**Battery quadcopter for spraying crops**

**Who needs it**
- A regional plant protection service treats smallholders' fields that are too wet or steep for a tractor.
- It buys by open tender for many district depots. Spares, field repair and price all score.

**Work**
- Carries 10 kg of liquid.
- Hovers fully loaded for 9 minutes on 3,800 W, from a 44.4 V supply that suits the depots' chargers.
- Rotors turn at no more than 3,600 rpm in that hover, to limit noise near houses.
- Sprays at least 2.4 l/min through the service's stock of 110° flat-fan tips, size 015 (0.68 l/min each at 4 bar), and follows ground speed by itself.
- The tank runs dry in level flight. At 5° nose down, no more than 0.1 litre stays behind.

**Size and mass**
- Below 25 kg at take-off, the limit of its licence class.
- No more than 16 kg empty with battery, for two people to lift.
- Packs for a pickup bed within 1,100 × 900 × 400 mm, propellers on, without tools.

**Safety and environment**
- Anything that moves for transport has two independent locks before flight.
- Works outdoors in the wet and is rinsed with a hose. No water may stand round the battery.
- Sprays include copper fungicides, which must not attack what they wet.

**Upkeep**
- Battery changed in two minutes without tools.
- District workshops replace parts with hand tools. Left and right share parts where they can.

**Volume and price**
- 300 a year.
- Price aim €7,500 each without charger; tooling no more than €60,000 in all.

The designer's answer:

**Lifting 24.5 kg on 3.8 kW**

I budget 14.5 kg for the aircraft with battery, so it takes off at 24.5 kg, or 240 N: 60 N per rotor. Control needs about twice that, so each arm is sized for 120 N.

Power sets the propeller. Four 710 mm discs cover 1.58 m², and ideal hover power is 240^1.5 / √(2 × 1.225 × 1.58) = 1.9 kW. With about half the battery's power reaching the air, that is 3.8 kW. Propellers of 560 mm would need 710/560 times as much, 4.8 kW, and would turn faster.

At 3,600 rpm and a rotor efficiency of 0.65, each motor gives 1,890 / 4 / 0.65 / 377 = 1.9 N m. At 120 N it gives about 3.9 N m. A direct-drive outrunner of 135 rpm per volt, rated 2.6 N m with a 4.2 N m peak, covers the first. The second comes within a tenth of the peak on an assumed efficiency, so it is to be tested before release. The motor's own two bearings carry the rotor.

The rotors stand on a 990 mm square, 1,400 mm across the diagonal. At 1,300 mm the discs would reach about 16 mm over the nose in plan; now they clear it by about 26 mm.

**Liquid and battery on one centre**

The load changes by 10 kg in flight, so the tank lies amid the rotors, between the side rails. The packs weigh 3.86 kg. Hung 300 mm behind the centre, they would move the empty balance by 3.86 × 300 / 14.5 = 80 mm, so they lie in a well in the tank's top.

The tank has room for 10.6 litres. All of it would bring take-off to 25.1 kg, so the filler's neck reaches 17 mm below the tank's top, and the air trapped round it stops the fill at about 10 litres. The tank's front floor falls 5.3° to a sump amidships, so nearly all the liquid still drains at 5° nose down. Two slots pass right through the tank; they drain the well and baffle the liquid. Foam pads lift the packs off the wet floor.

Rotation moulding in HDPE makes this shape from a cheap mould, which 300 a year can carry. The tank rests on the rails by its wings, and four pegs in rubber hold it down. The front pair slides, because the moulding's length varies.

**Arms that fold past each other**

Open, the propellers span 1,700 mm each way, so the arms must fold. Arms that drop would need 416 mm below a pivot only 215 mm above the floor. They swing level instead: the front arms aft along the rails, then the rear arms forward outside them. With the blades laid along the arms, the package is about 970 × 785 × 325 mm.

Arms and rails share one extruded hexagon in 6063-T6, 26 mm across flats with a 1.5 mm wall. Carbon of the same section would save about 57 g an arm. The mass limit does not need that and the price aim argues against it. The flats also keep the motor from twisting round the arm, which a round tube would not.

At the fork's mouth, 120 N × 365 mm = 44 N m on about 716 mm³ gives 61 MPa, roughly a third of yield. The slots for the locking collar lie near the neutral axis.

**A hinge with wires through its middle**

Three phase wires and a hose must pass each fold. A single through-pin would block them, so two short 8 mm pins leave an 18 mm throat. The arm's 50 N m, over 39 mm between bush centres, loads each pin with 1.28 kN. That is 26 MPa in shear, and 32 MPa on a 5 mm long bush.

A 7075 hook snaps over a hardened 6 mm post. Its 8° wedge takes up play. The second lock is a collar whose lug slides under the latch's tail, and it goes home only if the latch is shut. A threaded sleeve would be simpler, but looks much the same half tightened. Disc springs press the fork on a friction lining, so a folded arm should stay put up to a tilt of 45°; jolts on the road are to be tested.

**Frame and landing gear**

At each end two 2.5 mm plates, 44 mm apart, clamp the root brackets, with a web between them. Spring pins take the shear off the screws. Plates are laser cut and brackets milled from 6061-T6, without dedicated moulds or dies. Each bracket is alike above and below, so one part serves both sides.

The skids are bent 14 × 2 mm tubes in clamps, a cheap part meant to yield first.

**Blades that fold and a hub that holds them**

Folding blades keep the propellers on in transport. Moulded PA6-GF30 serves the price better than laminate at 1,200 blades of each hand a year. A 61 g blade pulls about 2.7 kN at 5,000 rpm. The eye has 12 × 9 mm beside its brass bush, so it carries 25 MPa on average. Two 3 mm plates of 7075 share the pull.

**Liquid kept out of the frame**

A boom would widen the swath but would have to fold too. One nozzle under each rotor uses the downwash and the arms already there. Four tips pass 4 × 0.68 = 2.7 l/min at 4 bar. The bought diaphragm pump gives 3.5 l/min, and its bypass opens at 4.5 bar. The flight controller sets its speed from ground speed and a flow meter.

Copper fungicide attacks aluminium, so each 6 mm hose runs unbroken through arm and drop tube into its nozzle.

**Current, leads and electronics**

Two six-cell 16 Ah packs in series hold 44.4 × 16 = 710 Wh. Nine minutes at 3.8 kW takes 570 Wh, 80 % of that. Hover draws 85 A through plugs rated 110 A. Full thrust takes 85 × 2^1.5 = 240 A. A fuse that blew at that would drop the aircraft, and with none only the packs' own protection would stand against a short. So a 250 A fuse sits in the link between the packs, in a covered holder on the tank's top. The packs' 15 C give just 15 × 16 = 240 A too, so packs and fuse must be proved at full thrust on a stand before flight.

The four 80 A speed controllers sit inside the cross beams and are potted against the wet. Leads and hoses between the ends run inside the rails. The compass sits at the tail, away from the battery leads.

**Skins, assembly and service**

Nose, chin and lid are vacuum-formed ASA; injection moulds of this size would take too much of the tooling budget.

Brackets, rails and lower plates go together first, then electronics, pump and upper plates. Arms are built aside and pinned in. The tank drops between the rails, followed by packs and skins; propellers go on last. For a battery change the lid's stud snaps free, and the straps and plugs part by hand.

**Check against the brief**

- Payload 10 kg: the tank holds it, by an estimate of where the fill stops; that and the lift are to be tested.
- Nine minutes, 3,800 W and 3,600 rpm: to be tested; the energy suffices on paper. Supply 44.4 V: met, 2 × 22.2 V; whether the depots' chargers take the two packs is to be asked of the buyer.
- Flow of 2.4 l/min: met, 2.7 l/min by the tips' rating; its control by ground speed is to be tested.
- Residue: none in level flight and about 0.06 litre at 5° nose down, as estimates; to be tested. At 10° about 0.5 litre stands off the sump until the aircraft levels.
- Take-off below 25 kg: 24.5 kg by budget, to be weighed. The limit leaves room for 10.5 litres, and the filler's neck stops the fill at about 10.
- Empty mass 16 kg: 14.5 kg by budget, to be weighed.
- Packed size: met, about 970 × 785 × 325 mm, without tools.
- Two independent locks: missed. Each arm has a latch and a collar that blocks it, but both rely on one hook and one post. A pull pin through bracket and fork, clear of the wires and able to hold the arm alone, must be added; the bracket's ear must reach farther over the fork to take it. The pin's place and the ear's shape are to be worked out, since the fork's flange sweeps past only 3 mm outside the ear as the arm folds. The folding blades have no lock; their spin holds them out. Will that do for the buyer? Two locks on each blade would add weight and cost.
- Rinsing, drainage round the battery and resistance to fungicide: provided for, to be tested.
- Two-minute battery change: to be tested.
- Hand-tool repair: partly met. Screws, clips and clamps allow it, but bonded and riveted joints are replaced as assemblies; I put complete arms, and rails with their brackets, on the list of spares to stock. Brackets swap sides; blades and complete arms are handed, two kinds of each.
- Price and tooling: not costed, so neither limit is shown to be kept; both sums must be worked out before release. Extruded profile, formed skins, the rotation-moulded tank and nylon blades serve them.

Three weak spots must go. The skids probably yield in a fully loaded landing above about 0.5 m/s, so they need a stronger tube that still gives way before the frame; its size is to be worked out. Stress at the edge of a blade's eye may reach 85 MPa if the bush gives no support, against about 105 MPa for moist nylon; a 5.4 kN pull and a fatigue test must come before flight. That pull could mean 2 × 85 = 170 MPa, so the eye must grow, and the hub with it; the size is to be worked out. The battery plugs are the only hard disconnect, so the aircraft needs a switch that blocks arming while the lid is open. Its place is to be worked out, and so is its way into the flight controller, whose ten sockets are taken.

The arms' pull pins, the stronger skids, the larger eye and hub and the lid's switch are not in the model that follows yet; they hold up its release, and so do the motor's test at full thrust, the costing and the buyer's answers on the blades and the chargers.

design.py (build123d, millimetres) builds the pieces and their assembly, and ends with product, the parts list, where each made piece names the folder of its shop programs. Its other words: bodies: what moves as one, the first standing still; joins: how the copies of a body hold; joints: a tree, each at 0 in the pose drawn; stops: copies that meet at the end of a range; followers: pushed along until they touch; springs: their two ends; cables: drawn only; order: each copy with the way it comes from, and how far; show: about six seconds of the product at work; bends: pressed aside as the other moves; yearly: how many are made in a year; spec: the ratings, loads, sizes and flows of such a product; drives: what moves each axis; tools: tool points with their payload; balances: it walks, flies, swims or balances. Part 1 of 3:

FILE: design.py
import functools
import math

from build123d import *


# ---------------------------------------------------------------- layout: x to the left, y aft, the floor amid the rotors
ROTOR_XY, ARM_Z, ARM_L = 495, 215, 416
SWEEP = {"front": 32.5, "rear": 40}  # arms ahead of and behind abeam
FOLD = {"front": 121, "rear": 120}  # front arms fold aft along the rails, rear arms forward outside them
PIVOT = {end: (ROTOR_XY - ARM_L * math.cos(math.radians(a)), ROTOR_XY - ARM_L * math.sin(math.radians(a))) for end, a in SWEEP.items()}
ROTOR_ANGLES, BLADE_SWUNG, BLADE_SPLAY = (52, 116.5, 63.5, 128), 10, 3
NOZZLE_ANGLES = (0, 40, 140, 0)  # of the caps; every tip's slit lies across the flight path

HEX_AF, HEX_WALL, HEX_R, HEX_PLAY = 26, 1.5, 3.5, 0.2  # tube, collar and mount are drawn to 0.1 across flats; sockets are bonded with toughened epoxy
HEX_IN = HEX_AF - 2 * HEX_WALL
SOCKET, SPIGOT = (HEX_AF + 2 * HEX_PLAY, HEX_R + HEX_PLAY), (HEX_IN - 2 * HEX_PLAY, HEX_R - HEX_WALL)  # across flats, corner radius
RAIL_X = 115
RIVET_HOLE, LEAD_IN, PIN_LEAD_IN, PRESS = 3.3, 0.5, 0.3, 0.02  # dowels go into holes reamed this much under size

PLATE_T, BRACKET_H = 2.5, 44
DECK_Z, TOP_Z = ARM_Z - BRACKET_H / 2, ARM_Z + BRACKET_H / 2
UNDER_Z, ROOF_Z = DECK_Z - PLATE_T, TOP_Z + PLATE_T
BEAM = {"front": (255.5, 300), "rear": (205, 251)}  # near and far edge of each cross beam
BEAM_Y = {"front": 277, "rear": 228}
CLAMP_PITCH = 24
THIRD_SCREW = {"front": (94, 277), "rear": (147, 238)}
PLATE_PINS, PLATE_PIN_D, PLATE_PIN_L = {"front": ((122, 277), (94, 264)), "rear": ((105, 245), (140, 230))}, 4, 8  # they take the shear off the screws
WEB_L, WEB_T, WEB_INSET, WEB_SCREWS, WEB_VOIDS = 128, 6, 1.5, (-56, 0, 56), ((19, 0, 24), (40, -10, 12))  # a shear web joins the two plates of each beam
WEB_Y = {"front": -BEAM["front"][0] - WEB_INSET - WEB_T / 2, "rear": BEAM["rear"][0] + WEB_INSET + WEB_T / 2}
M3_CLEAR, M4_CLEAR, M3_DEPTH = 3.4, 4.5, 7

# Root brackets
BRACKET_X, TAB_X, EAR_R, EAR_IN, FLANGE_IN = 99, 88.5, 16, 17.5, 16
BUSH_D, BUSH_BORE, BUSH_L = 10, 8, 5
POST, POST_D, POST_L = (10, 23), 6, 45  # steel stop and catch, along and across the arm
HOOK_ROOM = (-26, 12)
TUNNEL_WALL, TUNNEL_R = 3, 6.5
SOCKET_DEPTH, SPIGOT_L, SPIGOT_BORE, SPIGOT_WALL = 22, 28, 18, 5
TRUSS_RIB, TRUSS_DEPTH, TRUSS_R = 2.5, 15, 2.1
SOCKET_VOIDS, SOCKET_VOID_D, WINDOW_X, WINDOW_D = (21, 33), 5, -37, 14
RAIL_RIVETS = (-240, 214)

# Arm fork and latch, from the fold's axis
FORK_AF, FORK_EAR_R, FORK_H, THROAT, THROAT_R = 31, 10.5, 33, 18, 4
CROTCH, FLANGE_X, FLANGE_H, SOCKET_X, SOCKET_END, TUBE_START = 13, 19, (41, 34.6), 31, 51, 22
FORK_RIVET, HEEL_Y, HEEL_GAP = 37, 27.5, 22.4
FORK_VOIDS, FORK_VOID_D, FORK_VOID_DEPTH = ((25, 13.5), (25, -13.5)), 5, 3
PIN_HEAD, PIN_HEAD_H, SLOT_W, SLOT_DEPTH = 13, 2.2, 1.5, 1.1
FOLD_CLIP, LATCH_CLIP, CLIP_MARGIN = (6, 12, 0.7), (2.3, 6, 0.6), 1.2  # DIN 6799: groove, outside, thickness
# Two nested disc springs under the lower pin's head draw the fork onto a lining with 740 N: 2.9 N m hold a folded arm at a tilt of 45 degrees
DISC_BORE, DISC_D, DISC_T, DISC_FREE, DISC_SQUEEZE, LINING_T = 8.2, 16, 0.6, 1.05, 0.3, EAR_IN - FORK_H / 2
LATCH_AT, LATCH_H, LATCH_TAIL, LATCH_PIN = (27, 22.5), 22, (36, 12), 3
LATCH_END, LATCH_IN, LATCH_OUT, LATCH_BARB, LATCH_LIFT, LATCH_WEDGE, LATCH_WEAR = 55, 25.1, 31, 20, 22, 8, 1.4
SPRING_X, SPRING_D, SPRING_WIRE, SPRING_COILS, SPRING_SEAT, SPRING_CUP, SPRING_FREE = 45, 8, 0.8, 5, 1, 5, 19.8
SPRING_L = LATCH_IN - FORK_AF / 2 + SPRING_SEAT + SPRING_CUP
# The collar is the second lock: its lug lies under the latch's tail until it is slid outward, and goes home only under a shut latch
COLLAR_AF, COLLAR_L, COLLAR_SCREW_X = 33, 20.5, 59.5
COLLAR_TRAVEL, COLLAR_SLOT, LUG_W, LUG_TOP = 6, 3.2, 8, LATCH_IN - 1.5
PLUNGER_D, PLUNGER_L, PLUNGER_BALL, PLUNGER_STROKE, DETENT_DEPTH = 4, 9, 2.5, 0.8, 0.4

# Motor mount, end plug and nozzle, from the rotor's axis at the arm's level
MOUNT_L, MOUNT_PLATE, MOUNT_PLATE_T, MOUNT_TOP, MOUNT_FOOT = 40, 54, 5, 25, -16.5
MOUNT_SCREWS = (-13, 0, 13)
MOTOR_SCREWS = [(x, y) for x in (-15, 15) for y in (-20, 20)]  # M4 on a 50 circle
WIRE_WAY, WIRE_X, MOUNT_VOIDS, MOUNT_VOID_D = 16, -16, ((-11.3, 16), (11.3, 16)), 5
WIRE_BUSH_L, WIRE_HOLE, WIRE_RUN, WIRE_TOP = 15, 16.5, 5.2, 33.6  # the mount's bush reaches through the tube's wall and keeps the phase wires off its edge
CAP_T, PLUG_FROM, PLUG_FLOOR = 2, -18, 4.2
TUBE_END = MOUNT_L / 2 - CAP_T
DROP_D, DROP_L = 14, 76.5
DROP_BORE, DROP_TOP, DROP_SLOT, DROP_SLOT_END = 8, 5, 6.5, -12  # the hose runs down inside
DROP_NOSE, DROP_NOSE_L, DROP_GROOVE, NOZZLE_SCREW_Z = 12, 12, (11, 3.2), -3
NOZZLE_L, NOZZLE_CAP_H, NOZZLE_COLLAR = 29, 21, 21
HOSE_D, FEED_D, PUSH_IN = 6, 8, 14  # polyurethane hoses, and how deep they go into a push-in port

# Motor, from the face of its mount
MOTOR_D, BELL_Z, BELL_TOP, MOTOR_SEAT, MOTOR_BOSS, MOTOR_PILOT = 107, 3.5, 33.5, 40, 32, 8
STATOR_D, STATOR_H, STATOR_Z, SHAFT_D, BEARING_D, BEARING_W, BEARING_ZS = 100, 10, 17, 12, 24, 6, (3, 23)

# Hub and blades
HUB_T, HUB_GAP, HUB_R, HUB_LOBE, HUB_POST, BLADE_AT = 3, 10, 18, 10, 12, 35
ROOT_T, BLADE_PIN, WASHER_D, BLADE_EDGE = 9, 6, 18, 0.8
# A solid eye shrunk onto a moulded-in bush. The 61 g blade pulls 1.4 kN in a hover and 2.7 kN at 5000 rpm: 13 and 25 MPa in the eye. Its proof load is 5.4 kN.
ROOT_D, ROOT_BUSH, ROOT_FLAT, ROOT_THIN = 28, 16, 1, 3.5
GATE_X = 0.2 - ROOT_D / 2  # a flat on which the gate is trimmed
BLADE_FOLD = (105, 117)  # to the trailing and to the leading side
# radius, leading edge, trailing edge, thickness, pitch angle, height, camber; 28 x 9.2 inch
BLADE_ROWS = ((38, 13, 13, 6.4, 0, 0, 0), (51, 12.5, 13, 6.4, 0, 0, 0), (62, 14.5, 20.5, 5.4, 14, 1, 0.2), (78, 21.5, 38, 4.4, 20, 2, 0.4), (100, 25, 45, 4.3, 20, 2, 0.5),
              (150, 24, 39, 4, 14, 1.5, 0.5), (220, 21, 31, 3.4, 9.7, 0, 0.5), (290, 17.5, 22.5, 2.7, 7.3, -1, 0.5), (355, 14, 15, 1.9, 6, -2, 0.5))

# Skids
SKID_D, SKID_WALL, SKID_R, SKID_X, SKID_KNEE, SKID_IN, SKID_RAKE = 14, 2, 30, 215, 147, 100, 109
CLAMP_L, CLAMP_W, CLAMP_H, CLAMP_SLIT, CLAMP_EAR, CLAMP_BELLY = 20, 34, 22, 1.5, 6, 9.5
SKID_Z = UNDER_Z - CLAMP_H / 2
SKID_SPAN, SKID_Y = (BEAM_Y["rear"] + BEAM_Y["front"]) / 2, (BEAM_Y["rear"] - BEAM_Y["front"]) / 2

# Canopy; the shoulder and the crease are the corners of a section
SEAM_Y, SEAM_GAP, NOSE_RIM, LAP, LAP_GAP, LID_RIM, DRAFT = -260, 0.8, 215, 7, 1.1, 268, 0.035
SKIN = {"nose": 1.25, "chin": 1.15, "lid": 1.45}  # least wall after forming
# y, half width; nose: crown, shoulder x z, crease x z; chin: floor, bilge x, flank x z
POD_ROWS = ((-260, 142, 315.5, 97, 311, 137, 277, 162.7, 114, 139, 190), (-300, 139.5, 307, 96, 302, 135, 271, 162.7, 113, 136.5, 190), (-345, 135.5, 294.5, 94, 290, 131.5, 259.5, 162.7, 103, 132, 192),
            (-372, 132, 284, 92, 279.5, 128, 250, 168, 96, 128, 195), (-396, 127, 273, 88, 268.5, 124, 239, 173.5, 90, 123, 198), (-414, 121, 263, 85, 258.5, 118.5, 229, 177.5, 85, 117, 200),
            (-431, 110, 251.5, 81, 247, 108, 223, 181.5, 80, 107, 202), (-443, 98, 241.5, 77, 237, 96, 220, 186, 76, 95, 203.5), (-452, 85, 232, 71, 227.5, 83, 218.5, 193.5, 70, 83, 205),
            (-458, 69, 224, 59, 221, 67.5, 217, 200, 59, 67.5, 206), (-461, 42, 218.5, 36, 217.5, 41, 216, 204.5, 36, 41, 207))
LEDGE = 0.1  # the step above the crease, as a share of the sloping flank
# y, half width, crown, shoulder x z, crease x z, before trimming
LID_ROWS = ((-260, 138.5, 315.5, 97, 311, 137, 277), (-190, 139, 322, 97, 317, 137, 281), (-120, 139, 324.5, 97, 319, 137, 286), (-50, 139, 324.5, 96, 319, 137, 288),
            (57, 138, 321.5, 95, 315.5, 135, 289), (130, 134, 317.5, 92, 311.5, 130, 287), (200, 126, 313.5, 84, 308.5, 122, 285), (232, 122, 313.5, 80, 308.5, 118, 285))
# the lid's edge in plan: x, y, radius
LID_EDGE = ((150, -190, 0), (127, -190, 5.5), (126, -116, 300), (122, -39, 300), (113, 26, 200), (104, 70, 6), (89, 86, 8), (75, 130, 100), (67, 176, 60), (58, 205, 20), (28, 231, 12))
ARM_NOTCH_Y, ARM_NOTCH_Z, CHIN_NOTCH_X = -315, 242, 96  # long enough for the lifted latch
POD_SCREWS, POD_POST_L, POD_HOLE, RADAR_Y, RADAR_W = [(0, -269), (65, -336), (-65, -336)], 25, 6, -314, 46
HINGE_L, HINGE_D, HINGE_PIN, HINGE_Z, HINGE_LEAF, LID_OPEN = 54, 5, 2.4, 315.8, 20, 183
HINGE_Y, HINGE_NOTCH, NOTCH_SHIFT = SEAM_Y + SEAM_GAP / 2, (HINGE_L + 7, HINGE_D + 11, 3.2), {"nose": 4, "lid": -5}
LEAF_T, LEAF_DROP, LEAF_SLOPE, LEAF_RIVETS = 1.2, {"fixed": 1.3, "moving": 2}, {"fixed": 270, "moving": 5.6}, [(x, HINGE_Z - 12) for x in (17, -17)]
# the bridge that carries the hinge and guides the battery's leads
BRIDGE_Y, BRIDGE_R, BRIDGE_FOOT, BRIDGE_HOLE, LEAD_WAYS, LEAD_WAY_D = HINGE_Y + LEAF_DROP["fixed"], 2.5, (20, 27), 5, ((44.5, 297), (-44.5, 297)), 10
LEAD_SLOT = 7  # the finished leads drop into their ways from above
# a tail plate on two posts carries the compass, and a grommet that a nylon stud on the lid snaps into
CATCH_Y, CATCH_POSTS, CATCH_POST_L, STUD_TOP, STUD_NECK, STUD_BALL = 218, (24, -24), 58, 312.2, 5.8, 7.5
TAIL_Z = ROOF_Z + CATCH_POST_L

# Tank, with room for 10.6 litres
TANK_WALL, TANK_R, TANK_FRONT, BELLY_FRONT, TANK_REAR, TANK_TOP = 2.5, 8, -249, -247, 203, 290
BELLY_X, BELLY_Z, WING_X, WING_END, WING_TIP, STERN_R, STERN_TOP = 100.5, (156, 176), 129, 57, 140, 50, 296
KEEL_Z, KEEL_FLAT, OUTLET_HOLE = 134, 26, 32  # the floor falls 5 degrees or more from both ends to a sump amidships
WELL_Y, WELL_L, WELL_W, WELL_Z, WELL_LIP, WELL_DRAFT = 14, 190, 159, 243, 287, 3
DRAIN_X, DRAIN_Y, DRAIN, DRAIN_WAIST, DRAIN_MOUTH = 48, -30, (44, 16), 196, 5  # two slots right through: they drain the well and baffle the liquid
KERB_Y, KERB, KERB_TOP = 119.5, (150, 13), 303  # it turns a spill at the filler away from the packs
FILLER, FILLER_HOLE = (38, 162), 50  # flange and cap turn clear of the kerb
FILLER_DIP = 17  # from the tank's top to the neck's lower end; air trapped above that stops the fill at about 10 litres
BROW = (-150, 10)  # ahead of here the tank's top slopes, down by this much at its front
INSERT_D, INSERT_FLANGE, INSERT_THREAD = 9, 1.5, 9.5
# The tank rests on its wings. Four pegs in rubber hold it down; the front pair slides, since the moulding's length varies by 1 %
PEG_X, PEG_Z, PEG_D, PEG_L, PEG_HOLE, PEG_RIM, PEG_FLANGE, PEG_WASHER = 40, 226, 8, {"front": 15, "rear": 10}, 12, 16, 2, (15, 1)
STRAP_X, STRAP_YS = 94, (-40, 50)
FUSE_Y, FUSE, FUSE_FOOT, FUSE_SCREW_Y = -190, (72, 24, 21), (72, 42, 3), 16.5  # on the slope ahead of the packs, between their outer leads
PACK, PAD_T, BUFFER_T, PAD_L, HANDLE = (74, 180, 65), 2, 10, 34, (20, 64, 7)
PLUG, PLUG_L, PLUG_Z, PLUG_PITCH, LEAD_D, LEAD_FLANGE = (29, 12, 13), 24, PACK[2] - 11, 15, 6.5, 2

# Electrics and pump
ESC, ESC_X, ESC_PITCH, ESC_Y = (84, 35, 19), 45.5, 66, {"front": -281.5, "rear": 231.5}
BOARD, BOARD_R, BOARD_Y, BOARD_T, BOARD_POST, BOARD_HOLES = (104, 72), 4, -346, 2, 6, [(x, y) for x in (-47, 47) for y in (-31, 31)]
BOARD_Z = DECK_Z + BOARD_POST
# on the board: the battery's two leads, an XT60 for each speed controller, an XT30 for the pump, a JST XH for the flight controller
BATTERY_PADS, ESC_SOCKETS, PUMP_SOCKET, CONTROL_SOCKET = ((7, 6), (-7, 6)), ((38, 17), (38, -1), (-38, -1), (-38, 17)), (-32, -28), (-4, -29)
XT60, XT60_PITCH, XT60_HOLE, XT60_PLUG_H, XT30_H, XH_H, LEAD_HOLE = (15.6, 8.2, 15.5), 7.2, 4.5, 8.5, 10.5, 7, 4.4
FC, RECEIVER_X = (64, 40, 20), -57
GPS_AT = (-22, 178)  # on the tail plate, at the far end from the battery's leads
PUMP_Y, PUMP_Z, PUMP_SHAFT_Z, PUMP_FEET, PUMP_HOLE = 235, 165, 5, [(x, y) for x in (-26, -66) for y in (-23, 23)], 6
PUMP_POST, PUMP_POST_L, PUMP_WASHER = 4.2, 10, (9, 0.8)
MANIFOLD, MANIFOLD_Y, MANIFOLD_PORTS, MANIFOLD_PORT_Z, MANIFOLD_SCREWS = (40, 30, 24), 236, (-7, 7), 7, [(-9, -8), (9, 8)]
G18, G18_PITCH, SLEEVE_D, SLEEVE_FLANGE = 9.73, 0.907, 4, 0.8

UP, DOWN, FLIP = (Align.CENTER, Align.CENTER, Align.MIN), (Align.CENTER, Align.CENTER, Align.MAX), Rot(180, 0, 0)


# ---------------------------------------------------------------- outlines and lofts
def polar(r, degrees):
    return r * math.cos(math.radians(degrees)), r * math.sin(math.radians(degrees))


def turned(point, degrees):
    c, s = polar(1, degrees)
    return point[0] * c - point[1] * s, point[0] * s + point[1] * c


def outline(corners):
    """A face through corners (x, y) or (x, y, radius)."""
    points, joints = [Vector(c[0], c[1]) for c in corners], []
    for k, (here, corner) in enumerate(zip(points, corners)):
        radius = corner[2] if len(corner) > 2 else 0
        back, on = (points[k - 1] - here).normalized(), (points[(k + 1) % len(points)] - here).normalized()
        half = math.acos(back.dot(on)) / 2
        joints.append([here + back * (radius / math.tan(half)), here + (back + on).normalized() * (radius / math.sin(half) - radius), here + on * (radius / math.tan(half))] if radius else [here])
    edges = [Edge.make_three_point_arc(*j) for j in joints if len(j) == 3]
    edges += [Edge.make_line(a[-1], b[0]) for a, b in zip(joints, joints[1:] + joints[:1]) if (a[-1] - b[0]).length > 1e-6]
    face = Face(Wire(edges))
    return face if face.normal_at().Z > 0 else -face


def both_sides(corners):
    """The left half of a plan, followed by its mirror image."""
    return [*corners, *((-c[0], *c[1:]) for c in reversed(corners))]


def hexagon(across, radius):
    return outline([(*polar(across / math.sqrt(3), 30 + 60 * k), radius) for k in range(6)])


def hollow_hexagon(across, radius, inside, inside_radius):
    return Face(hexagon(across, radius).outer_wire(), [hexagon(inside, inside_radius).outer_wire()])


def tube_section():
    return hollow_hexagon(HEX_AF, HEX_R, HEX_IN, HEX_R - HEX_WALL)


def collar_section():
    with BuildSketch() as section:
        add(hexagon(COLLAR_AF, 5))
        RectangleRounded(LUG_TOP, LUG_W, 1, align=(Align.MIN, Align.CENTER))
        add(hexagon(*SOCKET), mode=Mode.SUBTRACT)
    return section.face()


def eased(rows, count):
    """Rows at even steps, on curves that pass through the given ones and never overshoot them."""
    steps = [math.dist(a, b) for a, b in zip(rows, rows[1:])]
    rates = [[(v - u) / h for u, v in zip(a, b)] for a, b, h in zip(rows, rows[1:], steps)]
    slopes = [rates[0], *([2 * p * q / (p + q) if p * q > 0 else 0 for p, q in zip(a, b)] for a, b in zip(rates, rates[1:])), rates[-1]]
    out = []
    for i in range(count):
        s, k = i * sum(steps) / (count - 1), 0
        while k < len(steps) - 1 and s > steps[k]:
            s, k = s - steps[k], k + 1
        t, h = s / steps[k], steps[k]
        out.append([(1 + 2 * t) * (1 - t) ** 2 * a + t * (1 - t) ** 2 * h * p + t * t * (3 - 2 * t) * b + t * t * (t - 1) * h * q for a, b, p, q in zip(rows[k], rows[k + 1], slopes[k], slopes[k + 1])])
    return out


@functools.cache
def hood(name, wall=0.0, beyond=2):
    """The solid under the skin of the nose, chin or lid; with wall, the room inside. It runs on past its trimmed edges."""
    rows = LID_ROWS if name == "lid" else POD_ROWS
    rim_z, up, skirt, inset = {"nose": (NOSE_RIM, 1, LAP, 0), "chin": (NOSE_RIM - LAP, -1, LAP, SKIN["nose"] + LAP_GAP + DRAFT * LAP), "lid": (LID_RIM, 1, 0, 0)}[name]
    high, sink = max(abs(r[7 if name == "chin" else 2] - rim_z) for r in rows), wall / 2
    fx, fy, fz = 1 - (wall + inset) / rows[0][1], 1 - (name != "lid") * (wall + inset) / (SEAM_Y - rows[-1][0]), 1 - (wall - sink) / high
    more = 20 / abs(rows[1][0] - rows[0][0])
    rows = [tuple(a + (a - b) * more for a, b in zip(rows[0], rows[1])), *rows, *([(rows[-1][0] + 20, *rows[-1][1:])] if name == "lid" else [])]
    wires = []
    for y, half, *row in eased(rows, 28):
        crown, xs, zs, xc, zc = (row[5], row[6], row[5], row[7], row[8]) if name == "chin" else row[:5]
        lean = math.degrees(up * DRAFT * (2 * y - rows[0][0] - rows[-1][0]) / abs(rows[0][0] - rows[-1][0]))  # draft at both ends
        at, edges = lambda x, z: Vector(x * fx, SEAM_Y + (y - SEAM_Y) * fy, rim_z - up * sink + (z - rim_z) * fz), []
        for side in (1, -1):
            mid, shoulder, crease, rim = at(side * xs / 2, crown), at(side * xs, zs), at(side * xc, zc), at(side * half, rim_z)
            down = Vector(side * DRAFT, 0, -up)
            slope, foot = shoulder - crease, rim + down * (skirt + beyond)
            step = crease + Vector(slope.X * LEDGE, 0, slope.Z * LEDGE * (0.15 if up > 0 else 1))
            a, b, c = shoulder + (mid - shoulder) * 0.2, shoulder + (step - shoulder) * 0.22, step + (shoulder - step) * (0.08 if up > 0 else 0.35)
            d, e = (step + crease) / 2, crease + (rim - crease) * (0.1 if up > 0 else 0.5)
            bend = [Edge.make_bezier(c, step, d), Edge.make_bezier(d, crease, e)] if up > 0 else [Edge.make_bezier(c, crease, e)]
            edges += [Edge.make_bezier(at(0, crown), mid, a), Edge.make_bezier(a, shoulder, b), Edge.make_line(b, c), *bend, Edge.make_bezier(e, rim, rim + down), Edge.make_line(rim + down, foot)]
        wires.append(Wire([*edges, Edge.make_line(foot, Vector(-foot.X, foot.Y, foot.Z))]).rotate(Axis(rim, (1, 0, 0)), lean))
    return Solid.make_loft(wires)


# ---------------------------------------------------------------- frame
def beam_screws(end):
    """The three screws of one bracket, as distances from the middle of the aircraft."""
    return [(RAIL_X, BEAM_Y[end] - CLAMP_PITCH / 2), (RAIL_X, BEAM_Y[end] + CLAMP_PITCH / 2), THIRD_SCREW[end]]


def plate_holes(end):
    return [(side * x, y if end == "rear" else -y) for side in (1, -1) for x, y in beam_screws(end)]


def plate_pins(end):
    return [(side * x, y if end == "rear" else -y) for side in (1, -1) for x, y in PLATE_PINS[end]]


def web_screws(end):
    return [(x, WEB_Y[end]) for x in WEB_SCREWS]


def esc_screws(end):
    return [(side * ESC_X + k * ESC_PITCH / 2, ESC_Y[end]) for side in (1, -1) for k in (1, -1)]


def clevis_floor(end):
    """The face of a bracket that the folded fork meets, from the fold's axis."""
    return turned((CROTCH, -FORK_AF / 2), SWEEP[end] - FOLD[end])[0]


def bracket_sizes(end):
    """Inner end, near face and far face of a bracket, from the fold's axis."""
    x, y = PIVOT[end]
    return BRACKET_X - x, BEAM[end][0] - y, BEAM[end][1] - y


def tunnel_section(end):
    """The cables' way through a bracket."""
    _, near, far = bracket_sizes(end)
    near, far = near + (SOCKET_DEPTH - 2 if end == "rear" else SPIGOT_WALL), far - TUNNEL_WALL
    return outline([(y, z, TUNNEL_R) for y, z in ((near, -FLANGE_IN), (far, -FLANGE_IN), (far, FLANGE_IN), (near, FLANGE_IN))])


def root_bracket(end):
    """Block, ears and cable tunnel. It is alike above and below, so that it serves both sides."""
    (px, py), floor, (inner, near, far), sweep = PIVOT[end], clevis_floor(end), bracket_sizes(end), SWEEP[end]
    lobe = POST[1] + 6.5
    cos, sin = polar(1, sweep)
    tip, neck = EAR_R * (1 + sin) / cos, (far - lobe * cos) / sin
    start = [(inner, far, 2), (inner, near, 2), (floor, near), (floor, -EAR_R, 4.2)] if end == "rear" else [(TAB_X - px, far, 6), (TAB_X - px, near, 6)]
    with BuildPart() as bracket:
        with BuildSketch():
            add(outline([*start, (tip, near if end == "front" else -EAR_R, EAR_R), (*turned((EAR_R, lobe), sweep), 6), (*turned((neck, lobe), sweep), 8.5)]))
        extrude(amount=BRACKET_H / 2, both=True)
        with Locations((floor, 0, 0)):
            Box(80, 100, 2 * EAR_IN, align=(Align.MIN, Align.CENTER, Align.CENTER), mode=Mode.SUBTRACT)
        with BuildSketch(Plane.YZ.offset(HOOK_ROOM[0])):
            with Locations((HOOK_ROOM[1] + 25, 0)):
                RectangleRounded(50, 2 * EAR_IN, TUNNEL_R)
        extrude(amount=80, mode=Mode.SUBTRACT)
        with BuildSketch(Plane.YZ):
            add(tunnel_section(end))
        extrude(amount=-100, mode=Mode.SUBTRACT)
        with Locations(Pos(0, 0, BRACKET_H / 2), FLIP * Pos(0, 0, BRACKET_H / 2)):
            CounterSinkHole(BUSH_D / 2, BUSH_D / 2 + LEAD_IN, BRACKET_H / 2, 90)
        with Locations((*turned(POST, sweep), 0)), Locations(Pos(0, 0, BRACKET_H / 2), FLIP * Pos(0, 0, BRACKET_H / 2)):
            CounterSinkHole((POST_D - PRESS) / 2, POST_D / 2 + LEAD_IN, BRACKET_H / 2, 90)
        with Locations(*[(x - px, y - py) for x, y in beam_screws(end)]):
            Cylinder(2, BRACKET_H, mode=Mode.SUBTRACT)  # tapped M4
        with Locations(*[(x - px, y - py) for x, y in PLATE_PINS[end]]):
            Cylinder(PLATE_PIN_D / 2, BRACKET_H, mode=Mode.SUBTRACT)
    return bracket.part


def truss_pockets():
    """Four triangles between crossed ribs, on the rear bracket's front face."""
    x0, x1, z = RAIL_X + HEX_AF / 2 + 3 - PIVOT["rear"][0], clevis_floor("rear") - TRUSS_RIB, BRACKET_H / 2 - 3
    middle, slope = (x0 + x1) / 2, math.atan2(2 * z, x1 - x0)
    dx, dz = TRUSS_RIB / 2 / math.sin(slope), TRUSS_RIB / 2 / math.cos(slope)
    triangles = [[(x0, dz - z), (middle - dx, 0), (x0, z - dz)], [(x1, dz - z), (middle + dx, 0), (x1, z - dz)], *([(x0 + dx, s * z), (middle, s * dz), (x1 - dx, s * z)] for s in (1, -1))]
    return [outline([(*corner, TRUSS_R) for corner in triangle]) for triangle in triangles]


def make_rear_bracket():
    (px, py), (inner, near, far) = PIVOT["rear"], bracket_sizes("rear")
    with BuildPart() as bracket:
        add(root_bracket("rear"))
        with BuildSketch(Plane.XZ.offset(-near)):
            with Locations((RAIL_X - px, 0)):
                add(hexagon(*SOCKET))
        extrude(amount=-SOCKET_DEPTH, mode=Mode.SUBTRACT)
        chamfer(bracket.faces().sort_by(Axis.Y)[0].inner_wires()[0].edges(), LEAD_IN)
        with BuildSketch(Plane.XZ.offset(-near)):
            add(truss_pockets())
            with Locations((RAIL_X - px, 0)), GridLocations(*SOCKET_VOIDS, 2, 2):
                Circle(SOCKET_VOID_D / 2)
        extrude(amount=-TRUSS_DEPTH, mode=Mode.SUBTRACT)
        with Locations(Plane.XZ.offset(-far)), Locations((WINDOW_X, 0)):
            Cylinder(WINDOW_D / 2, 2 * TUNNEL_WALL + 2, mode=Mode.SUBTRACT)  # window on the wires
        with Locations(Plane.YZ.offset(inner)), Locations((RAIL_RIVETS[1] - py, 0)):
            Cylinder(RIVET_HOLE / 2, 10, mode=Mode.SUBTRACT)
    return bracket.part


def make_front_bracket():
    (px, py), (inner, near, _) = PIVOT["front"], bracket_sizes("front")
    with BuildPart() as bracket:
        add(root_bracket("front"))
        with Locations((inner, 0, 0)):
            Box(40, 100, 2 * FLANGE_IN, align=(Align.MAX, Align.CENTER, Align.CENTER), mode=Mode.SUBTRACT)
        with BuildSketch(Plane.XZ.offset(-near)):  # a spigot inside the rail lets the arm fold flat against it
            with Locations((RAIL_X - px, 0)):
                add(hexagon(*SPIGOT))
        extrude(amount=SPIGOT_L)
        chamfer(bracket.faces().sort_by(Axis.Y)[0].edges(), LEAD_IN)
        with Locations(Plane.XZ.offset(-near - SPIGOT_WALL - TUNNEL_R)), Locations((RAIL_X - px, 0)):
            Cylinder(SPIGOT_BORE / 2, 50, align=UP, mode=Mode.SUBTRACT)
        with Locations(Plane.YZ.offset(RAIL_X - px)), Locations((-RAIL_RIVETS[0] - py, 0)):
            Cylinder(RIVET_HOLE / 2, HEX_AF, align=DOWN, mode=Mode.SUBTRACT)
    return bracket.part


RAIL_FROM, RAIL_TO = -BEAM["front"][0], BEAM["rear"][0] + SOCKET_DEPTH


def make_side_rail():
    with BuildPart() as rail:
        with BuildSketch(Plane.XZ.offset(-RAIL_TO)):
            add(tube_section())
        extrude(amount=RAIL_TO - RAIL_FROM)
        with Locations(Plane.YZ), Locations(*[(y, 0) for y in RAIL_RIVETS]):
            Cylinder(RIVET_HOLE / 2, HEX_AF, align=DOWN, mode=Mode.SUBTRACT)
    return rail.part


def plate(half, holes, windows=()):
    """A frame plate from the left half of its plan, and holes by diameter."""
    with BuildPart() as part:
        with BuildSketch():
            add(outline(both_sides(half)))
            for d, places in holes.items():
                with Locations(*places):
                    Circle(d / 2, mode=Mode.SUBTRACT)
            for x, y, w, h in windows:
                with Locations((x, y)):
                    RectangleRounded(w, h, 6, mode=Mode.SUBTRACT)
        extrude(amount=PLATE_T)
    return part.part


REAR_END = [(153, BEAM["rear"][0], 8), (164, BEAM_Y["rear"] + 4, 10), (147, BEAM["rear"][1], 8)]
FRONT_END = [(RAIL_X + HEX_AF / 2, -BEAM["front"][0], 3), (RAIL_X + HEX_AF / 2, -BEAM["front"][1], 6)]
BOARD_SCREWS = [(x, BOARD_Y + y) for x, y in BOARD_HOLES]
BRIDGE_SCREWS = plate_holes("front")[2::3]
RADAR_SCREWS = [(0, RADAR_Y + k * 17) for k in (1, -1)]


def beam_holes(end, m3=(), m4=()):
    """What both plates of a beam have, and one plate's own screws."""
    return {M4_CLEAR: [*plate_holes(end), *m4], PLATE_PIN_D: plate_pins(end), M3_CLEAR: [*web_screws(end), *m3]}


def make_rear_top_plate():
    return plate(REAR_END, beam_holes("rear", [(x, MANIFOLD_Y + y) for x, y in MANIFOLD_SCREWS], [(x, CATCH_Y) for x in CATCH_POSTS]))


def make_rear_bottom_plate():  # it reaches aft to carry the pump
    holes = {**beam_holes("rear", esc_screws("rear")), PUMP_POST: [(x, PUMP_Y + y) for x, y in PUMP_FEET]}
    return plate([*REAR_END, (88, BEAM["rear"][1], 10), (76, PUMP_Y + 30, 10)], holes)


def make_front_top_plate():
    return plate(FRONT_END, beam_holes("front"))


def make_front_bottom_plate():  # the deck under the electrics
    holes = beam_holes("front", [*esc_screws("front"), *POD_SCREWS, *BOARD_SCREWS, *RADAR_SCREWS])
    half = [*FRONT_END, (76, -BEAM["front"][1], 8), (73, -338, 10), (53, -384, 6)]
    return plate(half, holes, [(0, -358, 76, 34), (24, -318, 28, 34), (-24, -318, 28, 34)])


def web_blank():
    with BuildPart() as blank:
        with BuildSketch():
            RectangleRounded(WEB_L, BRACKET_H, 1)
            for x, y, d in (*WEB_VOIDS, (PEG_X, PEG_Z - ARM_Z, PEG_HOLE)):
                with Locations((x, y), (-x, y)):
                    Circle(d / 2, mode=Mode.SUBTRACT)
        extrude(amount=WEB_T)
    return blank.part


def make_beam_web():
    with BuildPart() as web:
        add(web_blank())
        with Locations(Plane.XZ), Locations(*[(x, WEB_T / 2, side * BRACKET_H / 2) for x in WEB_SCREWS for side in (1, -1)]):
            Cylinder(1.25, 2 * (M3_DEPTH + 2), mode=Mode.SUBTRACT)
            Cylinder(1.5, 2 * M3_DEPTH, mode=Mode.SUBTRACT)  # tapped M3
    return web.part


def make_tail_plate():
    (x, y), end = GPS_AT, CATCH_POSTS[0] + 7
    with BuildPart() as tail:
        with BuildSketch():
            add(outline([(end, CATCH_Y - 10, 6), (end, CATCH_Y + 10, 8), (-end, CATCH_Y + 10, 8), (x - 17, y + 17, 20), (x - 17, y - 17, 12), (x + 17, y - 17, 12), (x + 17, CATCH_Y - 10, 8)]))
            with Locations(*[(post, CATCH_Y) for post in CATCH_POSTS]):
                Circle(M4_CLEAR / 2, mode=Mode.SUBTRACT)
            with Locations((0, CATCH_Y)):
                Circle(LEAD_WAY_D / 2, mode=Mode.SUBTRACT)
        extrude(amount=PLATE_T)
    return tail.part


BRIDGE_KNEE = ROOF_Z + PLATE_T + BRIDGE_R


def bridge_web():
    """An arch over the flight controller, down to where its feet are bent."""
    outer, inner = (THIRD_SCREW["front"][0] + k * BRIDGE_FOOT[0] / 2 for k in (1, -1))
    with BuildSketch() as web:
        arch = both_sides([(outer, BRIDGE_KNEE), (outer, 256, 8), (57, 306, 10), (HINGE_L / 2, HINGE_Z - 4.3, 10)])
        add(outline([*arch, *reversed(both_sides([(inner, BRIDGE_KNEE), (inner, 254, 4), (40, 284, 8)]))]))
        with Locations(*LEAD_WAYS):
            Circle(LEAD_WAY_D / 2, mode=Mode.SUBTRACT)
            Rectangle(LEAD_SLOT, 2 * LEAD_WAY_D, align=(Align.CENTER, Align.MIN), mode=Mode.SUBTRACT)
        with Locations(*LEAF_RIVETS):
            Circle(RIVET_HOLE / 2, mode=Mode.SUBTRACT)
    return web.face()


def make_hinge_bridge():
    (x, y), (wide, long), outside = THIRD_SCREW["front"], BRIDGE_FOOT, BRIDGE_R + PLATE_T
    with BuildPart() as bridge:
        with BuildSketch(Plane.XZ.offset(-BRIDGE_Y)):
            add(bridge_web())
        extrude(amount=PLATE_T)
        for side in (1, -1):
            with BuildSketch(Plane.YZ.offset(side * x)):
                add(outline([(BRIDGE_Y, BRIDGE_KNEE), (BRIDGE_Y, ROOF_Z, outside), (BRIDGE_Y - long, ROOF_Z), (BRIDGE_Y - long, ROOF_Z + PLATE_T), (BRIDGE_Y - PLATE_T, ROOF_Z + PLATE_T, BRIDGE_R), (BRIDGE_Y - PLATE_T, BRIDGE_KNEE)]))
            extrude(amount=wide / 2, both=True)
        with Locations((x, -y, ROOF_Z), (-x, -y, ROOF_Z)):
            Cylinder(BRIDGE_HOLE / 2, 2 * PLATE_T, mode=Mode.SUBTRACT)
    return bridge.part


def skid_path():
    """The corners of a skid's centre line, from one clamp to the other."""
    half = [(SKID_IN, SKID_SPAN, SKID_Z), (SKID_KNEE, SKID_SPAN, SKID_Z), (SKID_X, SKID_SPAN + SKID_RAKE, SKID_D / 2)]
    return [*half, *((x, -y, z) for x, y, z in reversed(half))]


def make_skid():
    corners = [Vector(*p) for p in skid_path()]
    with BuildPart() as skid:
        with BuildLine() as path:
            last = corners[0]
            for before, here, after in zip(corners, corners[1:], corners[2:]):
                back, on = (before - here).normalized(), (after - here).normalized()
                cut = SKID_R / math.tan(math.acos(back.dot(on)) / 2)
                Line(last, here + back * cut)
                TangentArc(here + back * cut, last := here + on * cut, tangent=-back)
            Line(last, corners[-1])
        with BuildSketch(Plane(corners[0], z_dir=(1, 0, 0))):
            Circle(SKID_D / 2)
            Circle(SKID_D / 2 - SKID_WALL, mode=Mode.SUBTRACT)
        sweep(path=path.wire())
    return skid.part


def make_skid_clamp():
    """One screw holds it to the frame; the other draws its slit shut."""
    with BuildPart() as clamp:
        with BuildSketch(Plane.YZ) as section:
            add(outline(both_sides([(CLAMP_W / 2, CLAMP_H / 2, 1.5), (CLAMP_W / 2, -CLAMP_EAR, 1.5)])))
            Circle(CLAMP_BELLY)
            fillet([v for v in section.vertices() if abs(math.hypot(v.X, v.Y) - CLAMP_BELLY) < 0.01 and abs(v.Y + CLAMP_EAR) < 0.01], 2.55)
            Circle(SKID_D / 2, mode=Mode.SUBTRACT)
        extrude(amount=CLAMP_L / 2, both=True)
        chamfer(clamp.edges().filter_by(GeomType.CIRCLE).filter_by(lambda edge: edge.is_closed), LEAD_IN)
        Box(CLAMP_L, CLAMP_W, CLAMP_SLIT, align=(Align.CENTER, Align.MIN, Align.CENTER), mode=Mode.SUBTRACT)
        with GridLocations(0, CLAMP_PITCH, 1, 2):
            Cylinder(M4_CLEAR / 2, CLAMP_H, mode=Mode.SUBTRACT)
    return clamp.part


# ---------------------------------------------------------------- arm
def make_arm_fork():
    side = FORK_AF / 2
    touch = polar(FORK_EAR_R, math.degrees(math.atan2(side, CROTCH) + math.acos(FORK_EAR_R / math.hypot(CROTCH, side))))
    with BuildPart() as fork:
        with BuildSketch():  # ears, and a heel that meets the post and carries the latch
            Circle(FORK_EAR_R)
            add(outline([touch, (touch[0], -touch[1]), (CROTCH, -side), (SOCKET_X, -side), (SOCKET_X, HEEL_Y, 4), (CROTCH, HEEL_Y, 1.5), (CROTCH, side, 4.2)]))
        extrude(amount=FORK_H / 2, both=True)
        with Locations((0, side, 0)):
            Box(2 * SOCKET_END, HEEL_Y, HEEL_GAP, align=(Align.CENTER, Align.MIN, Align.CENTER), mode=Mode.SUBTRACT)
        with BuildSketch(Plane.XZ):
            add(outline([(-20, -THROAT / 2), (CROTCH, -THROAT / 2, THROAT_R), (CROTCH, THROAT / 2, THROAT_R), (-20, THROAT / 2)]))
        extrude(amount=FORK_AF, both=True, mode=Mode.SUBTRACT)
        with BuildSketch(Plane.XZ):
            add(outline([(FLANGE_X, -FLANGE_H[0] / 2), (SOCKET_X, -FLANGE_H[1] / 2), (SOCKET_X, FLANGE_H[1] / 2), (FLANGE_X, FLANGE_H[0] / 2)]))
        extrude(amount=side, both=True)
        with BuildSketch(Plane.YZ.offset(SOCKET_X)):
            add(hexagon(FORK_AF, 5))
        extrude(amount=SOCKET_END - SOCKET_X)
        with BuildSketch(Plane.YZ.offset(TUBE_START)):
            add(hexagon(*SOCKET))
        extrude(amount=SOCKET_END, mode=Mode.SUBTRACT)
        chamfer(fork.faces().sort_by(Axis.X)[-1].inner_wires()[0].edges(), LEAD_IN)
        with Locations(Plane.YZ.offset(CROTCH - 5)):
            Cylinder(WIRE_WAY / 2, SOCKET_X, align=UP, mode=Mode.SUBTRACT)
        with Locations(Pos(0, 0, FORK_H / 2), FLIP * Pos(0, 0, FORK_H / 2)):
            CounterSinkHole(FOLD_HOLE / 2, FOLD_HOLE / 2 + PIN_LEAD_IN, FORK_H / 2, 90)
        with Locations(LATCH_AT):
            Cylinder(LATCH_PIN / 2, FORK_H, mode=Mode.SUBTRACT)
        with Locations(Plane.XZ), Locations((FORK_RIVET, 0)):
            Cylinder(RIVET_HOLE / 2, FORK_AF, mode=Mode.SUBTRACT)
        with Locations(Plane.XZ.offset(side)), Locations(*FORK_VOIDS):
            Cylinder(FORK_VOID_D / 2, 2 * FORK_VOID_DEPTH, mode=Mode.SUBTRACT)
            with Locations(below(0, 0, -FORK_VOID_DEPTH)):
                Cone(FORK_VOID_D / 2, 0, 0.3 * FORK_VOID_D, align=UP, mode=Mode.SUBTRACT)  # the drill's point
        with Locations(Plane.XZ.offset(-side)), Locations((SPRING_X, 0)):
            Cylinder(SPRING_D / 2 + 0.25, 2 * SPRING_SEAT, mode=Mode.SUBTRACT)
    return fork.part


def make_arm_latch():
    """A hook that rides over the post as the arm opens; its self-locking wedge then holds the fork's heel on the post without play. Drawn from the fold's axis."""
    (dx, dy), back, side = polar(POST_D / 2, 180 - LATCH_WEDGE), POST[1] + POST_D / 2 + LATCH_WEAR, FORK_AF / 2
    wedge = lambda y: POST[0] + dx + (y - POST[1] - dy) * math.tan(math.radians(LATCH_WEDGE))
    with BuildPart() as latch:
        with BuildSketch():
            add(outline([(wedge(LATCH_BARB), LATCH_BARB), (wedge(LATCH_BARB) - 1.2, LATCH_BARB), (-0.5, LATCH_OUT - 1), (-0.5, LATCH_OUT), (LATCH_END, LATCH_OUT, 2), (LATCH_END, LATCH_IN), (35, LATCH_IN, 5.5),
                         (31, side + 2, 4), (15, side + 0.8, 1), (15, back, 3.05), (wedge(back), back, 3.05)]))
        extrude(amount=LATCH_H / 2, both=True)
        with Locations((LATCH_TAIL[0], LATCH_AT[1], 0)), Locations(Pos(0, 0, LATCH_TAIL[1] / 2), FLIP * Pos(0, 0, LATCH_TAIL[1] / 2)):
            Box(LATCH_END, LATCH_OUT, LATCH_H, align=(Align.MIN, Align.CENTER, Align.MIN), mode=Mode.SUBTRACT)
        with Locations(LATCH_AT):
            Cylinder(LATCH_PIN / 2, LATCH_H, mode=Mode.SUBTRACT)
        with Locations(Plane.XZ.offset(-LATCH_IN)), Locations((SPRING_X, 0)):
            Cylinder(SPRING_D / 2 + 0.5, 2 * SPRING_CUP, mode=Mode.SUBTRACT)
    return latch.part


PIN_CROWN = [(0, PIN_HEAD_H), (PIN_HEAD / 2 - 1, PIN_HEAD_H), (PIN_HEAD / 2, PIN_HEAD_H - 1), (PIN_HEAD / 2, 0)]
FOLD_PIN_ZS = (BRACKET_H / 2 + 0.1, BRACKET_H / 2 + DISC_FREE + DISC_T - DISC_SQUEEZE)  # under the upper and the lower head
FOLD_PIN_D, FOLD_GRIP, PULL_THREAD = BUSH_BORE - 0.03, FOLD_PIN_ZS[1] - THROAT / 2, 5
FOLD_HOLE, FOLD_PIN_L, LATCH_GRIP = FOLD_PIN_D - PRESS, FOLD_GRIP + FOLD_CLIP[2] + CLIP_MARGIN, FORK_H + 0.1
BLADE_SCREW = (BLADE_PIN - 0.05, 2 * HUB_T + HUB_GAP - 1.2, 5, 0.8, 7)  # shank, its length, thread, pitch, threaded length
BLADE_NUT = (5, 8, 3.2, 1.8)  # DIN 985: thread, across flats, threaded height, locking collar


def clip_groove(r, grip, clip):
    """The corners of a pin's side from its clip's groove to its end."""
    root, far, end = clip[0] / 2, -grip - clip[2] - 0.05, -grip - clip[2] - CLIP_MARGIN
    return [(r, -grip), (root, -grip), (root, far), (r, far), (r, end + PIN_LEAD_IN), (r - PIN_LEAD_IN, end), (0, end)]


def make_fold_pin():
    """It turns in the bracket's bush and is pressed through the whole of the fork's ear; a clip in the throat backs the press fit."""
    with BuildPart() as pin:
        with BuildSketch(Plane.XZ):
            add(outline([*PIN_CROWN, (FOLD_PIN_D / 2, 0), *clip_groove(FOLD_PIN_D / 2, FOLD_GRIP, FOLD_CLIP)]))
        revolve(axis=Axis.Z)
        with Locations((0, 0, PIN_HEAD_H)):
            Cylinder(1.65, PULL_THREAD + 1.5, align=DOWN, mode=Mode.SUBTRACT)
            Cylinder(2, PULL_THREAD, align=DOWN, mode=Mode.SUBTRACT)  # tapped M4 for a puller
    return pin.part


def make_blade_pin():
    """A low slotted head, a plain shank and a threaded end with its relief."""
    d, length, thread, pitch, thread_l = BLADE_SCREW
    r, root, relief = d / 2, thread / 2 - 0.7 * pitch, 1.5 * pitch
    with BuildPart() as pin:
        with BuildSketch(Plane.XZ):
            add(outline([*PIN_CROWN, (r, 0), (r, PIN_LEAD_IN - length), (r - PIN_LEAD_IN, -length), (root, -length), (root, -length - relief),
                         (thread / 2, -length - relief), (thread / 2, 0.7 * pitch - length - thread_l), (root, -length - thread_l), (0, -length - thread_l)]))
        revolve(axis=Axis.Z)
        with Locations((0, 0, PIN_HEAD_H)):
            Box(2 * PIN_HEAD, SLOT_W, 2 * SLOT_DEPTH, mode=Mode.SUBTRACT)
    return pin.part


COLLAR_X, SLOT_END = SOCKET_END + COLLAR_L / 2, COLLAR_SCREW_X + COLLAR_TRAVEL + 1.5
PLUNGER_X = SLOT_END - math.sqrt(DETENT_DEPTH * (PLUNGER_BALL - DETENT_DEPTH))  # its ball bears on the end of a slot in the tube
DROP_HOLE = DROP_D + 0.2


def make_arm_collar():
    with BuildPart() as collar:
        with BuildSketch(Plane.YZ):
            add(collar_section())
        extrude(amount=COLLAR_L / 2, both=True)
        with Locations(Plane.XZ):
            with Locations((COLLAR_SCREW_X - COLLAR_X, 0)):
                Cylinder(1.5, COLLAR_AF, align=UP, mode=Mode.SUBTRACT)  # tapped M3
            with Locations((PLUNGER_X - COLLAR_X, 0)):
                Cylinder(PLUNGER_D / 2, LUG_TOP, align=DOWN, mode=Mode.SUBTRACT)  # tapped M4
    return collar.part


def collar_slot():
    """One in each flank of the arm: for the collar's stop screw, and for its detent."""
    with BuildSketch() as slot:
        with Locations((SLOT_END - (COLLAR_TRAVEL + COLLAR_SLOT) / 2, 0)):
            SlotCenterToCenter(COLLAR_TRAVEL, COLLAR_SLOT)
    return slot.face()


def make_arm_tube():
    with BuildPart() as tube:
        with BuildSketch(Plane.YZ.offset(TUBE_START)):
            add(tube_section())
        extrude(amount=ARM_L + TUBE_END - TUBE_START)
        with BuildSketch(Plane.XZ):
            add(collar_slot())
        extrude(amount=HEX_AF, both=True, mode=Mode.SUBTRACT)
        with Locations(Plane.XZ):
            with Locations((FORK_RIVET, 0)):
                Cylinder(RIVET_HOLE / 2, HEX_AF, mode=Mode.SUBTRACT)
            with Locations(*[(ARM_L + x, 0) for x in MOUNT_SCREWS]):
                Cylinder(M3_CLEAR / 2, HEX_AF, mode=Mode.SUBTRACT)
        with Locations((ARM_L, 0, 0)):
            Cylinder(DROP_HOLE / 2, HEX_AF, align=DOWN, mode=Mode.SUBTRACT)
        with Locations((ARM_L + WIRE_X, 0, 0)):  # the motor's wires leave upward
            Cylinder(WIRE_HOLE / 2, HEX_AF, align=UP, mode=Mode.SUBTRACT)
    return tube.part


def mount_section():
    """The extrusion that the mount is sawn from: a sleeve for the arm under a table for the motor."""
    side, under = FORK_AF / 2, MOUNT_TOP - MOUNT_PLATE_T
    foot = (2 * side / math.sqrt(3) + MOUNT_FOOT) * math.sqrt(3)
    with BuildSketch() as section:
        add(outline(both_sides([(foot, MOUNT_FOOT), (side, -side / math.sqrt(3), 5), (side, under), (MOUNT_PLATE / 2, under), (MOUNT_PLATE / 2, MOUNT_TOP)])))
        add(hexagon(*SOCKET), mode=Mode.SUBTRACT)
        with Locations(*MOUNT_VOIDS):
            Circle(MOUNT_VOID_D / 2, mode=Mode.SUBTRACT)
    return section.face()


def mount_side():
    """The sleeve flares toward the table."""
    return outline(both_sides([(MOUNT_L / 2, MOUNT_FOOT), (MOUNT_L / 2, 5, 12), (MOUNT_PLATE / 2, MOUNT_TOP - MOUNT_PLATE_T - 3), (MOUNT_PLATE / 2, MOUNT_TOP)]))


def make_motor_mount():
    with BuildPart() as mount:
        with BuildSketch(Plane.YZ):
            add(mount_section())
        extrude(amount=MOUNT_PLATE / 2, both=True)
        with BuildSketch(Plane.XZ):
            add(mount_side())
        extrude(amount=MOUNT_PLATE, both=True, mode=Mode.INTERSECT)
        with BuildSketch():
            RectangleRounded(MOUNT_PLATE, MOUNT_PLATE, 5)
            with Locations(*MOTOR_SCREWS):
                Circle(M4_CLEAR / 2, mode=Mode.SUBTRACT)
        extrude(amount=MOUNT_TOP, both=True, mode=Mode.INTERSECT)
        with Locations((WIRE_X, 0, 0)):
            Cylinder(WIRE_WAY / 2, MOUNT_TOP, align=UP, mode=Mode.SUBTRACT)
        Cylinder(DROP_HOLE / 2, HEX_AF, align=DOWN, mode=Mode.SUBTRACT)
        with Locations(Plane.XZ), Locations(*[(x, 0) for x in MOUNT_SCREWS]):
            Cylinder(M3_CLEAR / 2, FORK_AF, mode=Mode.SUBTRACT)
    return mount.part


PLUG_WALL, PLUG_SLOT = 24, 8
DROP_FOOT, DROP_FIT = MOUNT_FOOT - DROP_L, 0.05


def make_arm_plug():
    """It closes the arm, takes the mount's screws and seats the drop tube; the hose bends down through its slot."""
    with BuildPart() as plug:
        with BuildSketch(Plane.YZ.offset(TUBE_END)):
            add(hexagon(HEX_AF, HEX_R))
        extrude(amount=CAP_T)
        with BuildSketch(Plane.YZ.offset(TUBE_END)):
            add(hexagon(*SPIGOT))
        extrude(amount=PLUG_FROM - TUBE_END)
        chamfer(plug.faces().sort_by(Axis.X)[0].edges(), LEAD_IN)
        with Locations((TUBE_END - PLUG_WALL, 0, PLUG_FLOOR)):
            Box(60, HEX_AF, HEX_AF, align=(Align.MAX, Align.CENTER, Align.MIN), mode=Mode.SUBTRACT)
        with Locations((0, 0, DROP_TOP)):
            Cylinder(DROP_D / 2, HEX_AF, align=DOWN, mode=Mode.SUBTRACT)
            Box(MOUNT_L, PLUG_SLOT, HEX_AF, align=(Align.MAX, Align.CENTER, Align.MAX), mode=Mode.SUBTRACT)
        with Locations(Plane.XZ):
            Cylinder(M3_CLEAR / 2, HEX_AF, mode=Mode.SUBTRACT)
            with Locations(*[(x, 0) for x in MOUNT_SCREWS[::2]]):
                Cylinder(1.5, HEX_AF, mode=Mode.SUBTRACT)  # tapped M3
    return plug.part

def make_drop_tube():
    """A dry stalk round the hose, seated in the plug at its full diameter. The nozzle's set screw goes into the groove at its foot."""
    r, seat, nose, bore, end = DROP_D / 2, (DROP_D - DROP_FIT) / 2, (DROP_NOSE - DROP_FIT) / 2, DROP_BORE / 2, DROP_FOOT - DROP_NOSE_L
    with BuildPart() as tube:
        with BuildSketch(Plane.XZ):
            add(outline([(bore, DROP_TOP), (seat - LEAD_IN, DROP_TOP), (seat, DROP_TOP - LEAD_IN), (seat, MOUNT_FOOT), (r, MOUNT_FOOT), (r, DROP_FOOT), (nose, DROP_FOOT), (nose, end + LEAD_IN), (nose - LEAD_IN, end), (bore, end)]))
            with Locations((DROP_GROOVE[0] / 2, DROP_FOOT + NOZZLE_SCREW_Z)):
                Rectangle(r, DROP_GROOVE[1], align=(Align.MIN, Align.CENTER), mode=Mode.SUBTRACT)
        revolve(axis=Axis.Z)
        with BuildSketch(Plane.YZ):
            SlotCenterToCenter(-2 * DROP_SLOT_END, DROP_SLOT, rotation=90)
        extrude(amount=-DROP_D, mode=Mode.SUBTRACT)
        with Locations(Plane.XZ):
            Cylinder(1.5, DROP_D, mode=Mode.SUBTRACT)  # tapped M3
    return tube.part


# ---------------------------------------------------------------- rotor
def hub_plate(pilot):
    with BuildPart() as hub:
        with BuildSketch() as plan:
            SlotCenterToCenter(2 * BLADE_AT, 2 * HUB_LOBE)
            Circle(HUB_R)
            fillet([v for v in plan.vertices() if abs(math.hypot(v.X, v.Y) - HUB_R) < 0.01 and abs(abs(v.Y) - HUB_LOBE) < 0.01], 10)
            with GridLocations(2 * BLADE_AT, 0, 2, 1):
                Circle(BLADE_PIN / 2, mode=Mode.SUBTRACT)
            with GridLocations(0, 2 * HUB_POST, 1, 2):
                Circle(M4_CLEAR / 2, mode=Mode.SUBTRACT)
            if pilot:
                Circle(MOTOR_PILOT / 2, mode=Mode.SUBTRACT)
        extrude(amount=HUB_T)
    return hub.part


def make_hub_plate():
    return hub_plate(pilot=True)


def make_hub_cover():
    return hub_plate(pilot=False)


def blade_chords(hand):
    """Leading edge, trailing edge, thickness and camber at each station, from the blade's pivot. Hand 1 turns anticlockwise from above."""
    rows = eased([(math.sqrt(r[0] - 30) * 30, *r) for r in BLADE_ROWS], 22)
    return [(Vector(r - BLADE_AT, hand * lead, z + lead * math.tan(math.radians(angle))), Vector(r - BLADE_AT, -hand * trail, z - trail * math.tan(math.radians(angle))), thick, camber)
            for _, r, lead, trail, thick, angle, z, camber in rows]


def blade(hand):
    """Blades are weighed and fitted in pairs within 0.1 g."""
    wires = []
    for lead, trail, thick, camber in blade_chords(hand):
        edges, chord = [], trail - lead
        for side in (1, -1):
            land, rise = Vector(0, 0, side * BLADE_EDGE / 2), Vector(0, 0, side * (thick - BLADE_EDGE) * (1 + side * camber) * 2 / 3)
            edges.append(Edge.make_bezier(lead + land, lead + chord * 0.05 + land + rise * (1 + 0.6 * camber), trail - chord * (0.05 + camber * 0.8) + land + rise * (1 - 0.7 * camber), trail + land))
        wires.append(Wire([*edges, *(Edge.make_line(edges[0] @ k, edges[1] @ k) for k in (0, 1))]))
    with BuildPart() as part:
        with BuildSketch():
            Circle(ROOT_D / 2)
        extrude(amount=ROOT_T / 2, both=True, taper=1.5)
        with BuildSketch(Plane.XZ):  # outboard of the pin the eye thins into the neck, so that no lump is left to void
            top = [(GATE_X + DRAFT * ROOT_T / 2, ROOT_T / 2), (ROOT_FLAT, ROOT_T / 2), (ROOT_D / 2 + 1, ROOT_THIN / 2)]
            add(outline([(GATE_X, 0), *top, *((x, -z) for x, z in reversed(top))]))
        extrude(amount=ROOT_D, both=True, mode=Mode.INTERSECT)
        add(Solid.make_loft(wires))
        Cylinder(ROOT_BUSH / 2, 2 * ROOT_T, mode=Mode.SUBTRACT)
    return part.part


def make_blade_bush():  # its knurl is left off
    return ring(BLADE_PIN, ROOT_BUSH, -ROOT_T / 2, ROOT_T / 2)


def make_blade_ccw():
    return blade(1)


def make_blade_cw():
    return blade(-1)


# ---------------------------------------------------------------- canopy
def make_nose():
    with BuildPart() as nose:
        add(hood("nose"))
        add(hood("nose", SKIN["nose"], 10), mode=Mode.SUBTRACT)
        with BuildSketch(Plane.YZ):
            add(outline([(-500, NOSE_RIM - LAP), (ARM_NOTCH_Y, NOSE_RIM - LAP), (ARM_NOTCH_Y, ARM_NOTCH_Z), (SEAM_Y, ARM_NOTCH_Z), (SEAM_Y, 350), (-500, 350)]))
        extrude(amount=200, both=True, mode=Mode.INTERSECT)
        with BuildSketch(Plane.XY.offset(HINGE_Z)):
            with Locations((0, HINGE_Y + NOTCH_SHIFT["nose"])):
                RectangleRounded(*HINGE_NOTCH)
        extrude(amount=10, both=True, mode=Mode.SUBTRACT)
    return nose.part


def chin_plan():
    with BuildSketch() as plan:
        add(outline(both_sides([(160, -500), (160, ARM_NOTCH_Y), (CHIN_NOTCH_X, ARM_NOTCH_Y, 8), (CHIN_NOTCH_X, SEAM_Y)])))
        with Locations(*POD_SCREWS):
            Circle(POD_HOLE / 2, mode=Mode.SUBTRACT)
        with Locations((0, RADAR_Y)):  # the altimeter looks through, and wash water drains
            RectangleRounded(RADAR_W, RADAR_W, 6, mode=Mode.SUBTRACT)
    return plan.face()


def make_chin():
    with BuildPart() as chin:
        add(hood("chin"))
        add(hood("chin", SKIN["chin"], 10), mode=Mode.SUBTRACT)
        with BuildSketch(Plane.XY.offset(NOSE_RIM)):
            add(chin_plan())
        extrude(amount=-80, mode=Mode.INTERSECT)
    return chin.part


def make_seam_tape():
    """It bonds and seals the lap of nose and chin."""
    with BuildPart() as tape:
        add(hood("nose", SKIN["nose"], 10))
        with Locations((0, ARM_NOTCH_Y - 1, NOSE_RIM - LAP / 2)):
            Box(400, 200, LAP - 1, align=(Align.CENTER, Align.MAX, Align.CENTER), mode=Mode.INTERSECT)
        add(hood("chin"), mode=Mode.SUBTRACT)
    return tape.part


def lid_plan():
    with BuildSketch() as plan:
        add(outline(both_sides([(LID_EDGE[0][0], SEAM_Y + SEAM_GAP), *LID_EDGE])))
        with Locations((0, HINGE_Y + NOTCH_SHIFT["lid"])):
            RectangleRounded(*HINGE_NOTCH, mode=Mode.SUBTRACT)
    return plan.face()


def make_lid():
    with BuildPart() as lid:
        add(hood("lid"))
        add(hood("lid", SKIN["lid"], 10), mode=Mode.SUBTRACT)
        with BuildSketch(Plane.XY.offset(LID_RIM)):
            add(lid_plan())
        extrude(amount=80, mode=Mode.INTERSECT)
    return lid.part


# ---------------------------------------------------------------- tank
def block(inset, radius, plan=None, side=None, section=None):
    """What two or three convex outlines (in plan, from the side, from the front) share, moved in by inset, with rounded edges."""
    with BuildPart() as part:
        mode = Mode.ADD
        for plane, corners in ((Plane.XY, plan), (Plane.YZ, side), (Plane.XZ, section)):
            if corners:
                with BuildSketch(plane):
                    add(outline(corners))
                    offset(amount=-radius, kind=Kind.INTERSECTION)
                extrude(amount=400, both=True, mode=mode)
                mode = Mode.INTERSECT
        offset(amount=radius - inset, kind=Kind.ARC)
    return part.part


def drafted(x, y, size, z0, z1):
    """The outlines of a block that has this size at z0 and widens by the draft toward z1."""
    more = abs(z1 - z0) * math.tan(math.radians(WELL_DRAFT))
    view = lambda middle, wide: [(middle + u, z) for u, z in both_sides([(wide / 2, z0), (wide / 2 + more, z1)])]
    return {"section": view(x, size[0]), "side": view(y, size[1])}


def drain(inset, side):
    """A slot through the tank, narrowest where the mould's halves meet."""
    with BuildPart() as slot:
        with BuildSketch(Plane.XY.offset(DRAIN_WAIST)):
            with Locations((side * DRAIN_X, DRAIN_Y)):
                RectangleRounded(DRAIN[0] + 2 * inset, DRAIN[1] + 2 * inset, 6 + inset)
        extrude(amount=DRAIN_WAIST - KEEL_Z + 2, both=True, taper=-WELL_DRAFT)
    return slot.part


WING_ROOT = ARM_Z + HEX_AF / math.sqrt(12)  # where the sloping underside leaves the rail's inner face
WING_Z = WING_ROOT + (WING_X - RAIL_X + HEX_AF / 2) * math.tan(math.radians(30))
